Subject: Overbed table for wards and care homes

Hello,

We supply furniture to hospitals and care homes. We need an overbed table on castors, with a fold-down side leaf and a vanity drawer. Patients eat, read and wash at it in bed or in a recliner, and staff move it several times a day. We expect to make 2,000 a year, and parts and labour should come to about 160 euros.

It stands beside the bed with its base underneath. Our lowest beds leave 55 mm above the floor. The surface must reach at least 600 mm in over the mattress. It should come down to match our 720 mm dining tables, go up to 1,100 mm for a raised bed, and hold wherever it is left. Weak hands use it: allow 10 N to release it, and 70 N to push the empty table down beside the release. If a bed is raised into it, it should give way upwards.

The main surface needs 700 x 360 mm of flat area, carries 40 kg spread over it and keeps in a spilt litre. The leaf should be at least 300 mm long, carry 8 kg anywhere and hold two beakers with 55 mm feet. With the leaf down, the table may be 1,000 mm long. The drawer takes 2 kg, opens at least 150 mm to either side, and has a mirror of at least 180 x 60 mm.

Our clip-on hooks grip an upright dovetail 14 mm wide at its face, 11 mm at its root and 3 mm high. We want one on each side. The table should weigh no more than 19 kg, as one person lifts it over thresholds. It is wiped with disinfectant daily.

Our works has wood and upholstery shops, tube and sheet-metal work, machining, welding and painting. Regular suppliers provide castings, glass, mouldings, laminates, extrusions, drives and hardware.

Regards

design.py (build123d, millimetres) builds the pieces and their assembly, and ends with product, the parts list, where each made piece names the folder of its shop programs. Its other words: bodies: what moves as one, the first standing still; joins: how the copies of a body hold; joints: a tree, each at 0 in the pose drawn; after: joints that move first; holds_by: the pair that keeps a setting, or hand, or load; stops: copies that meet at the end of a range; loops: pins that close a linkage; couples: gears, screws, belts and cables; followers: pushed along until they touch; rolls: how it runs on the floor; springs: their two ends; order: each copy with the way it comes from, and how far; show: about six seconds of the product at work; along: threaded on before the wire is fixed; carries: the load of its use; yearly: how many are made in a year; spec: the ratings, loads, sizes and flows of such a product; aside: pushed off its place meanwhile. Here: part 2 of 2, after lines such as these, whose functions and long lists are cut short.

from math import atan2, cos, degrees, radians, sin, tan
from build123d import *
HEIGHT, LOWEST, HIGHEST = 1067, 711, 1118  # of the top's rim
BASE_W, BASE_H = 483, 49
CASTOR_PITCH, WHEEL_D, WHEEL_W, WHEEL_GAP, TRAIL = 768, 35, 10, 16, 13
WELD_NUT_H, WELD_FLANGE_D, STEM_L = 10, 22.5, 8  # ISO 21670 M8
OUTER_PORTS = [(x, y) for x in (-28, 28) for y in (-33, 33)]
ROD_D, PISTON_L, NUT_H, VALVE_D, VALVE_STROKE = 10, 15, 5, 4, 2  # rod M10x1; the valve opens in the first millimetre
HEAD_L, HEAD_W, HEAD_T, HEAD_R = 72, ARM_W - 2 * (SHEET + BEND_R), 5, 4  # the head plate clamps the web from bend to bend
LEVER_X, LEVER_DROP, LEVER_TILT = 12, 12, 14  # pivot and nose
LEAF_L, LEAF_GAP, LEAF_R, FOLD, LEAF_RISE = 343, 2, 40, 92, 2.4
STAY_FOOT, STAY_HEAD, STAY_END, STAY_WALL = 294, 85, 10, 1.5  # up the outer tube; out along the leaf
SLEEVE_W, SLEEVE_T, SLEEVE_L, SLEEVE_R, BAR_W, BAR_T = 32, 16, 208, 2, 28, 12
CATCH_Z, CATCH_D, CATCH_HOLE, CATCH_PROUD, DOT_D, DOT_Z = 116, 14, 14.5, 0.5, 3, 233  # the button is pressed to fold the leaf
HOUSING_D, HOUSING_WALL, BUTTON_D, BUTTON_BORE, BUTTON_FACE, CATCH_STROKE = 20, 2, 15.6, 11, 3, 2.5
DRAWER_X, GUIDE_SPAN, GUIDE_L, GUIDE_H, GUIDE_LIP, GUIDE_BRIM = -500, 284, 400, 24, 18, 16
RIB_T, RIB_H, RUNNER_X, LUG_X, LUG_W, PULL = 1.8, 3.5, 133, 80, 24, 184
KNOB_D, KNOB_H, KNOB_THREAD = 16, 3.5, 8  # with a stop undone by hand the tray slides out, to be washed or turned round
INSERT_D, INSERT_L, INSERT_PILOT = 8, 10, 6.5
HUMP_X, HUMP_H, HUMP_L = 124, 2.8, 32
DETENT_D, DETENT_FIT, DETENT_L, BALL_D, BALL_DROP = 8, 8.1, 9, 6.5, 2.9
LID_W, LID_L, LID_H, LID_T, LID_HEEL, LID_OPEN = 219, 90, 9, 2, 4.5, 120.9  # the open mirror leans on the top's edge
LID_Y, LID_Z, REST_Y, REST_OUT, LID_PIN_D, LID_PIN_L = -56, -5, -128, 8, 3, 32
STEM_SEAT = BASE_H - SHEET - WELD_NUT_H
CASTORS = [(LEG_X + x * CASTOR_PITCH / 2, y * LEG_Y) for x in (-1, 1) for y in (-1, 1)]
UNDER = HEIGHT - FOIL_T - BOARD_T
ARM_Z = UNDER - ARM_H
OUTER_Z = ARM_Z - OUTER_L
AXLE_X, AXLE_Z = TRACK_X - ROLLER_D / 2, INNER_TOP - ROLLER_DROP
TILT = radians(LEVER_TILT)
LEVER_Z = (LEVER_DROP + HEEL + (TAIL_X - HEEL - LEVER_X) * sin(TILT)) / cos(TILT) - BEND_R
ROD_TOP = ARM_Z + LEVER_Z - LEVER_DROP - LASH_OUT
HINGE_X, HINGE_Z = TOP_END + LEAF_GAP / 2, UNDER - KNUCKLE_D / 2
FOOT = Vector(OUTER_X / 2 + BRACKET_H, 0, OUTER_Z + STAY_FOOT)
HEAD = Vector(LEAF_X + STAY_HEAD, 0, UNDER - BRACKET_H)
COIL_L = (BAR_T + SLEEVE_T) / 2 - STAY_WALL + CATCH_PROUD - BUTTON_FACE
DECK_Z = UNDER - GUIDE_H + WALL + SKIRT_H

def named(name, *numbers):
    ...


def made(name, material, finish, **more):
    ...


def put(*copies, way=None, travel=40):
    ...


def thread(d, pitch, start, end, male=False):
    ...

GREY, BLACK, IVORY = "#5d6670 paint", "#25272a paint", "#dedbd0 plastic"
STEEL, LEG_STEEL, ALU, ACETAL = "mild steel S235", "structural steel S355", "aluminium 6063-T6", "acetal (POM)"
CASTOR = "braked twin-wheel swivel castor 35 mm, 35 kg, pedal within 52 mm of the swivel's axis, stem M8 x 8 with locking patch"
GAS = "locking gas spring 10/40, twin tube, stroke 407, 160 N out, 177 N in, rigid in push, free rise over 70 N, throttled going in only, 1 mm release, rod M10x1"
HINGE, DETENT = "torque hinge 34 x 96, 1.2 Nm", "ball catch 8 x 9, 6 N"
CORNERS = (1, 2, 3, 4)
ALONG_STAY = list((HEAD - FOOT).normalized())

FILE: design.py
X, Y, Z = [1, 0, 0], [0, 1, 0], [0, 0, 1]
MINUS_X, MINUS_Y, MINUS_Z = [-1, 0, 0], [0, -1, 0], [0, 0, -1]
product = {
    "name": "Overbed table",
    "yearly": 2000,
    "pieces": {
        **made("Leg", LEG_STEEL, GREY),
        **made("Cross plate", STEEL, GREY),
        **made("Inner tube", ALU, "aluminium"),
        **made("Outer tube", ALU, GREY),
        **made("Tube cap", ACETAL, "#454b53 plastic"),

        **made("Upper glide", ACETAL, "#454b53 plastic"),
        **made("Nose pad", "PTFE", "white plastic"),
        **made("Back pad", "PTFE", "white plastic"),
        **made("Gib", ACETAL, "white plastic"),
        **made("Support arm", STEEL, BLACK),
        **made("Head plate", STEEL, "zinc steel", threads=[thread(ROD_D, 1, [0, 0, 0], [0, 0, HEAD_T])]),
        **made("Release lever", STEEL, BLACK),
        **made("Top", "MDF", "MDF"),
        **made("Top foil", "PVC", "maple"),
        **made("Leaf", "MDF", "MDF"),
        **made("Leaf foil", "PVC", "maple"),
        **made("Stay sleeve", STEEL, GREY),
        **made("Stay bar", STEEL, GREY),
        **made("Catch housing", STEEL, GREY),
        **made("Catch button", "free-cutting steel 11SMnPb30", GREY),
        **made("Catch spring", "stainless steel 304", "stainless steel"),
        **made("Stay bracket", STEEL, BLACK),
        **made("Drawer guide", "ABS", IVORY),
        **made("Tray", "ABS", IVORY),
        **made("Mirror frame", "ABS", IVORY),
        **made("Mirror", "acrylic", "chrome"),  # sheet that is sold silvered on its back
        "Weld nut": {"bought": "flange weld nut ISO 21670 M8", "material": STEEL, "finish": GREY, "threads": [thread(8, 1.25, [0, 0, 0], [0, 0, WELD_NUT_H])]},
        "Castor stem": {"bought": CASTOR, "material": "steel", "finish": "zinc steel", "threads": [thread(8, 1.25, [0, 0, STEM_SEAT], [0, 0, STEM_SEAT + STEM_L], True)]},
        "Castor fork": {"bought": CASTOR, "material": "PA6", "finish": "black plastic"},
        "Castor wheel": {"bought": CASTOR, "material": "PA6", "finish": "#2e2f33 plastic"},
        "Gas spring tube": {"bought": GAS, "material": "steel", "finish": BLACK, "grams": 1200},
        "Gas spring rod": {"bought": GAS, "material": "steel", "finish": "chrome", "grams": 300, "threads": [thread(ROD_D, 1, [0, 0, 0], [0, 0, -20], True)]},
        "Gas spring valve pin": {"bought": GAS, "material": "steel", "finish": "steel"},
        "Hinge fixed half": {"bought": HINGE, "material": "steel", "finish": BLACK},
        "Hinge moving half": {"bought": HINGE, "material": "steel", "finish": BLACK},
        "Detent body": {"bought": DETENT, "material": "brass", "finish": "brass"},
        "Detent ball": {"bought": DETENT, "material": "stainless steel", "finish": "stainless steel"},
        **{name: {"bought": f"grooved clevis pin {size}", "material": "steel", "finish": "zinc steel"}
           for name, size in (("Foot pin", "8 x 64"), ("Lever pin", "6 x 96"), ("Sleeve pin", "6 x 23"), ("Bar pin", "6 x 11"))},
        **{name: {"bought": "ISO7380 M6x25"} for name in ("Base screw, thread lock", "Arm screw, thread lock")},
        **{name: {"bought": "TAPPING 4.2x16"} for name in ("Glide screw", "Cap screw", "Top screw", "Leaf screw", "Guide screw")},
        **{name: {"bought": "BEARING 6200"} for name in ("Roller inner ring", "Roller outer ring")},
        "Roller axle": {"bought": "ISO2338 10x60"},
        "Roller washer": {"bought": "ISO7089 M10"},
        **{name: {"bought": f"nylon spacer {size}", "material": "PA6", "finish": "white plastic"}
           for name, size in (("Roller spacer", "13 x 10.2 x 32.5"), ("Foot spacer", "12 x 8.2 x 20"))},
        "Gib screw, thread lock": {"bought": "ISO4026 M5x6"},
        "Lash screw, thread lock": {"bought": "ISO4026 M8x8"},
        "Bracket screw, thread lock": {"bought": "ISO7380 M4x8"},
        "Drawer stop screw": {"bought": "flat knurled thumb screw DIN 653 M4 x 8", "material": "stainless steel", "finish": "stainless steel",
                              "threads": [thread(4, 0.7, [0, 0, 0], [0, 0, KNOB_THREAD], True)]},
        "Stop insert": {"bought": "screw-in insert for wood M4, 8 x 10", "material": "brass", "finish": "brass",
                        "threads": [thread(4, 0.7, [0, 0, 0], [0, 0, INSERT_L]), thread(INSERT_D, -2.5, [0, 0, 0], [0, 0, INSERT_L], True)]},
        "Hinge screw": {"bought": "WOOD 4x16"},
        "Rail stop screw": {"bought": "ISO7045 M3x5"},
        "Rod nut": {"bought": "ISO4035 M10x1"},
        "Foot clip": {"bought": "DIN6799 7", "finish": "blackened steel"},
        "Clip": {"bought": "DIN6799 5", "finish": "blackened steel"},
        "Stay washer": {"bought": "NYLON M6"},
        "Mirror pin": {"bought": "grooved pin ISO 8745 3 x 32", "material": "stainless steel", "finish": "stainless steel"},
        "Bumper": {"bought": "FOOT 20x12"},
    },
    "bodies": {
        "base": ["Cross plate-1"],
        **{f"swivel {n}": named("Castor fork", n) for n in CORNERS},
        **{f"wheel {n}": named("Castor wheel", n) for n in CORNERS},
        **{f"roller {n}": named("Roller outer ring", n) for n in (1, 2)},
        "top": ["Outer tube-1", "Tube cap-1", *named("Cap screw", *CORNERS), *named("Rail stop screw", 1, 2), "Gas spring rod-1", "Rod nut-1",
                "Nose pad-1", "Back pad-1", "Gib-1", *named("Gib screw, thread lock", 1, 2), "Head plate-1", "Top foil-1", *named("Stop insert", 1, 2),
                "Support arm-1", *named("Arm screw, thread lock", *CORNERS), "Lever pin-1", "Top-1", *named("Top screw", *range(1, 7)),
                *named("Hinge fixed half", 1, 2), *named("Hinge screw", *range(1, 7)), "Stay bracket-1", *named("Bracket screw, thread lock", 1, 2),
                "Stay washer-1", "Sleeve pin-1", *named("Clip", 1, 2), *named("Drawer guide", 1, 2), *named("Guide screw", *range(1, 7)),
                *named("Drawer stop screw", 1, 2), "Detent body-1"],
        "lever": ["Release lever-1", "Lash screw, thread lock-1"],
        "valve": ["Gas spring valve pin-1"],
        "leaf": ["Leaf-1", "Leaf foil-1", *named("Hinge moving half", 1, 2), *named("Hinge screw", *range(7, 13)), "Bumper-1", "Stay bracket-2",
                 *named("Leaf screw", 1, 2), *named("Stay washer", 2, 3), "Bar pin-1", "Clip-3"],
        "sleeve": ["Stay sleeve-1"],
        "bar": ["Stay bar-1", "Catch housing-1", "Catch spring-1"],
        "button": ["Catch button-1"],
        "drawer": ["Tray-1", *named("Mirror pin", 1, 2)],
        "ball": ["Detent ball-1"],
        "mirror": ["Mirror frame-1", "Mirror-1"],
    },
    "joins": [
        *[[leg, "Cross plate-1", "weld"] for leg in named("Leg", 1, 2)],  # MIG
        *[[f"Weld nut-{n}", f"Leg-{2 - n % 2}", "weld"] for n in CORNERS],  # projection welded
        ["Catch housing-1", "Stay bar-1", "weld"],  # TIG
        *[[f"{board} foil-1", f"{board}-1", "glue"] for board in ("Top", "Leaf")],  # polyurethane, in the membrane press
        *[[adjuster, "Outer tube-1", "glue"] for adjuster in named("Gib screw, thread lock", 1, 2)],  # medium thread lock, once they are set
        ["Lash screw, thread lock-1", "Release lever-1", "glue"],  # the same
        ["Bumper-1", "Leaf-1", "glue"],  # self-adhesive
        ["Mirror-1", "Mirror frame-1", "glue"],
        ["Detent body-1", "Top-1", "glue"],
        *[[pin, "Tray-1", "press"] for pin in named("Mirror pin", 1, 2)],  # held by its ridges
    ],

    "joints": [
        *[{"name": f"swivel {n}", "type": "hinge", "on": "base", "moves": f"swivel {n}", "at": [x, y, 0], "axis": Z} for n, (x, y) in zip(CORNERS, CASTORS)],
        *[{"name": f"wheel {n}", "type": "hinge", "on": f"swivel {n}", "moves": f"wheel {n}", "at": [x + TRAIL, y, WHEEL_D / 2], "axis": Y} for n, (x, y) in zip(CORNERS, CASTORS)],
        {"name": "lift", "type": "slide", "on": "base", "moves": "top", "at": [0, 0, OUTER_Z], "axis": Z, "range": [LOWEST - HEIGHT, HIGHEST - HEIGHT],
         "after": {"lever": LEVER_TILT}, "holds_by": ["Gas spring rod-1", "Gas spring tube-1"]},  # it also rises under a firm push without the lever
        *[{"name": f"roller {n}", "type": "hinge", "on": "base", "moves": f"roller {n}", "at": [AXLE_X, 0, AXLE_Z], "axis": Y} for n in (1, 2)],
        {"name": "lever", "type": "hinge", "on": "top", "moves": "lever", "at": [LEVER_X, 0, ARM_Z + LEVER_Z], "axis": MINUS_Y, "range": [0, LEVER_TILT], "holds_by": "hand"},
        {"name": "valve", "type": "slide", "on": "top", "moves": "valve", "at": [0, 0, ROD_TOP], "axis": Z, "range": [-VALVE_STROKE, 0]},
        {"name": "leaf", "type": "hinge", "on": "top", "moves": "leaf", "at": [HINGE_X, 0, HINGE_Z], "axis": Y, "range": [-LEAF_RISE, FOLD],
         "after": {"catch": CATCH_STROKE}, "holds_by": ["Catch button-1", "Stay sleeve-1"]},  # once pressed, the button rides inside the sleeve and snaps out at level
        {"name": "stay swing", "type": "hinge", "on": "top", "moves": "sleeve", "at": list(FOOT), "axis": Y},
        {"name": "stay slide", "type": "slide", "on": "sleeve", "moves": "bar", "at": list(FOOT), "axis": ALONG_STAY},
        {"name": "catch", "type": "slide", "on": "bar", "moves": "button", "at": list(FOOT + Vector(ALONG_STAY) * CATCH_Z), "axis": Y, "range": [0, CATCH_STROKE]},
        {"name": "drawer", "type": "slide", "on": "top", "moves": "drawer", "at": [DRAWER_X, 0, DECK_Z], "axis": MINUS_Y, "range": [-PULL, PULL],
         "holds_by": ["Detent ball-1", "Tray-1"]},
        {"name": "detent", "type": "slide", "on": "top", "moves": "ball", "at": [DRAWER_X + HUMP_X, 0, UNDER], "axis": Z, "range": [0, BALL_DROP - 1]},
        {"name": "mirror", "type": "hinge", "on": "drawer", "moves": "mirror", "at": [DRAWER_X, LID_Y, DECK_Z + LID_Z], "axis": MINUS_X, "range": [0, LID_OPEN],
         "after": {"drawer": PULL}},
    ],
    "loops": [{"between": ["bar", "leaf"], "at": list(HEAD), "axis": Y}],
    "couples": [{"follows": f"roller {n}", "drive": "lift", "between": [f"Roller outer ring-{n}", "Outer tube-1"], "friction": True} for n in (1, 2)],
    "followers": [
        {"joint": "valve", "between": ["Gas spring valve pin-1", "Lash screw, thread lock-1"], "toward": 1},
        {"joint": "detent", "between": ["Detent ball-1", "Tray-1"], "toward": -1},
    ],
    "springs": [{"copy": "Catch spring-1", "from": ["bar", list(FOOT + Vector(ALONG_STAY) * CATCH_Z + (0, BAR_T / 2 - STAY_WALL, 0))],
                 "to": ["button", list(FOOT + Vector(ALONG_STAY) * CATCH_Z + (0, BAR_T / 2 - STAY_WALL - COIL_L, 0))]}],
    "stops": [{"joint": joint, "at": at, "between": pair} for joint, at, *pair in (
        ("lift", LOWEST - HEIGHT, "Gas spring rod-1", "Gas spring tube-1"),
        ("lift", HIGHEST - HEIGHT, "Gas spring rod-1", "Gas spring tube-1"),
        ("lever", 0, "Release lever-1", "Support arm-1"),
        ("lever", LEVER_TILT, "Lash screw, thread lock-1", "Gas spring rod-1"),
        ("leaf", -LEAF_RISE, "Leaf foil-1", "Top foil-1"),
        ("leaf", FOLD, "Bumper-1", "Stay sleeve-1"),
        ("catch", 0, "Catch button-1", "Stay sleeve-1"),
        ("catch", CATCH_STROKE, "Catch button-1", "Stay bar-1"),
        ("drawer", PULL, "Tray-1", "Drawer stop screw-1"),
        ("drawer", -PULL, "Tray-1", "Drawer stop screw-2"),
        ("mirror", 0, "Mirror frame-1", "Tray-1"),
        ("mirror", LID_OPEN, "Mirror frame-1", "Top foil-1"))],
    "rolls": {"along": X, "wheels": [[f"wheel {n}", f"Castor wheel-{n}"] for n in CORNERS]},
    "order": [
        put("Cross plate-1"),
        put(*named("Leg", 1, 2), way=Z),
        put(*named("Weld nut", *CORNERS), way=MINUS_Z),  # the base is coated after this step
        *[put(f"Castor stem-{n}", f"Castor fork-{n}", f"Castor wheel-{n}", way=MINUS_Z) for n in CORNERS],
        {"group": "post", "steps": [
            put("Inner tube-1"),
            put("Gas spring tube-1", "Gas spring rod-1", "Gas spring valve pin-1", way=Z, travel=650),
            put(*named("Foot spacer", 1, 2), way=MINUS_Z),
            put("Foot pin-1", way=Y, travel=70),
            put("Foot clip-1", way=Z),
            put("Tube cap-1", way=Z, travel=620),  # it waits on the inner tube until the cap screws draw it up
            put("Roller spacer-1", way=X),
            *[put(f"Roller inner ring-{n}", f"Roller outer ring-{n}", way=Z) for n in (1, 2)],
            put(*named("Roller washer", 1, 2), way=Z),
            put("Roller axle-1", way=Y, travel=70),
            put("Upper glide-1", way=Z, travel=420),  # its cheeks shut the axle in
            put(*named("Glide screw", 1, 2), way=Z)]},
        put("@post", way=Z),
        put(*named("Base screw, thread lock", *CORNERS), way=MINUS_Z),
        put(*named("Nose pad", 1, 2), way=MINUS_X),
        put("Back pad-1", way=X),
        put("Gib-1", way=Y),
        put("Outer tube-1", way=Z, travel=620),
        *[{"put": [f"Cap screw-{n}"], "path": [[0, 0, -30], [0, 10 * y, 0]]} for n, (_, y) in zip(CORNERS, OUTER_PORTS)],
        put("Rail stop screw-1", way=MINUS_Y),
        put("Rail stop screw-2", *named("Gib screw, thread lock", 1, 2), way=Y),
        put("Support arm-1", way=Z),
        put("Head plate-1", way=Z),  # the rod, which turns in its tube, is screwed into it
        put(*named("Arm screw, thread lock", *CORNERS), "Rod nut-1", way=Z),
        put("Release lever-1", way=Z),
        put("Lever pin-1", way=Y, travel=110),
        put("Clip-1", way=X),
        put("Lash screw, thread lock-1", way=[sin(TILT), 0, cos(TILT)]),
        put("Stay bracket-1", way=X),
        put(*named("Bracket screw, thread lock", 1, 2), way=X),
        {"group": "vanity", "steps": [
            put("Mirror frame-1"),
            put("Mirror-1", way=MINUS_Z),
            put("Tray-1", way=MINUS_Z),
            put("Mirror pin-1", way=MINUS_X),
            put("Mirror pin-2", way=X)]},
        {"group": "tops", "steps": [
            put("Top-1"),
            put("Top foil-1", way=Z),
            put("Detent body-1", "Detent ball-1", *named("Stop insert", 1, 2), way=MINUS_Z),
            put(*named("Drawer guide", 1, 2), way=MINUS_Z, travel=80),
            put(*named("Guide screw", *range(1, 7)), way=MINUS_Z),
            put("Leaf-1", way=X),
            put("Leaf foil-1", way=Z),
            *[put(f"Hinge fixed half-{n}", f"Hinge moving half-{n}", way=MINUS_Z) for n in (1, 2)],
            put(*named("Hinge screw", *range(1, 13)), way=MINUS_Z),
            put("Stay bracket-2", "Bumper-1", way=MINUS_Z),
            put(*named("Leaf screw", 1, 2), way=MINUS_Z)]},
        put("@tops", way=Z, travel=80),
        put(*named("Top screw", *range(1, 7)), way=MINUS_Z),
        {**put("@vanity", way=MINUS_Y, travel=420), "aside": {"Detent ball-1": [0, 0, BALL_DROP - 1]}},
        put(*named("Drawer stop screw", 1, 2), way=MINUS_Z),
        {"group": "stay", "steps": [
            put("Stay bar-1"),
            put("Catch housing-1", way=MINUS_Y),  # the bar is coated after this step
            put("Catch spring-1", way=MINUS_Y),
            put("Catch button-1", way=MINUS_Y),
            {**put("Stay sleeve-1", way=list((FOOT - HEAD).normalized()), travel=110), "aside": {"Catch button-1": [0, CATCH_STROKE, 0]}}]},
        put(*named("Stay washer", 1, 2), way=MINUS_Y),
        put("Stay washer-3", way=MINUS_Y),
        put("@stay", way=MINUS_Y),
        put("Sleeve pin-1", "Bar pin-1", way=MINUS_Y),
        put("Clip-2", way=X),
        put("Clip-3", way=MINUS_Z),
    ],
    "carries": [{"on": ["Top-1"], "newtons": 445}, {"on": ["Leaf-1"], "newtons": 90}],
    "show": [
        {"move": {"drawer": PULL}, "seconds": 0.7},
        {"move": {"mirror": LID_OPEN}, "seconds": 0.6},
        {"move": {"lever": LEVER_TILT, "catch": CATCH_STROKE}, "seconds": 0.4},
        {"move": {"leaf": FOLD}, "seconds": 1},
        {"move": {"lift": LOWEST - HEIGHT}, "seconds": 1.2},
        {"move": {"mirror": 0, "roll": -150}, "seconds": 0.7},
        {"move": {"lift": 0, "leaf": 0, "drawer": 0, "roll": 0}, "seconds": 1.4},
        {"move": {"lever": 0, "catch": 0}, "seconds": 0.3},
    ],
    "spec": {"grams": 18600, "size": [1168, BASE_W, HEIGHT], "work": [{"drive": "lever", "by": "finger", "out": "valve", "travel": VALVE_STROKE, "newtons": 50}]},
}
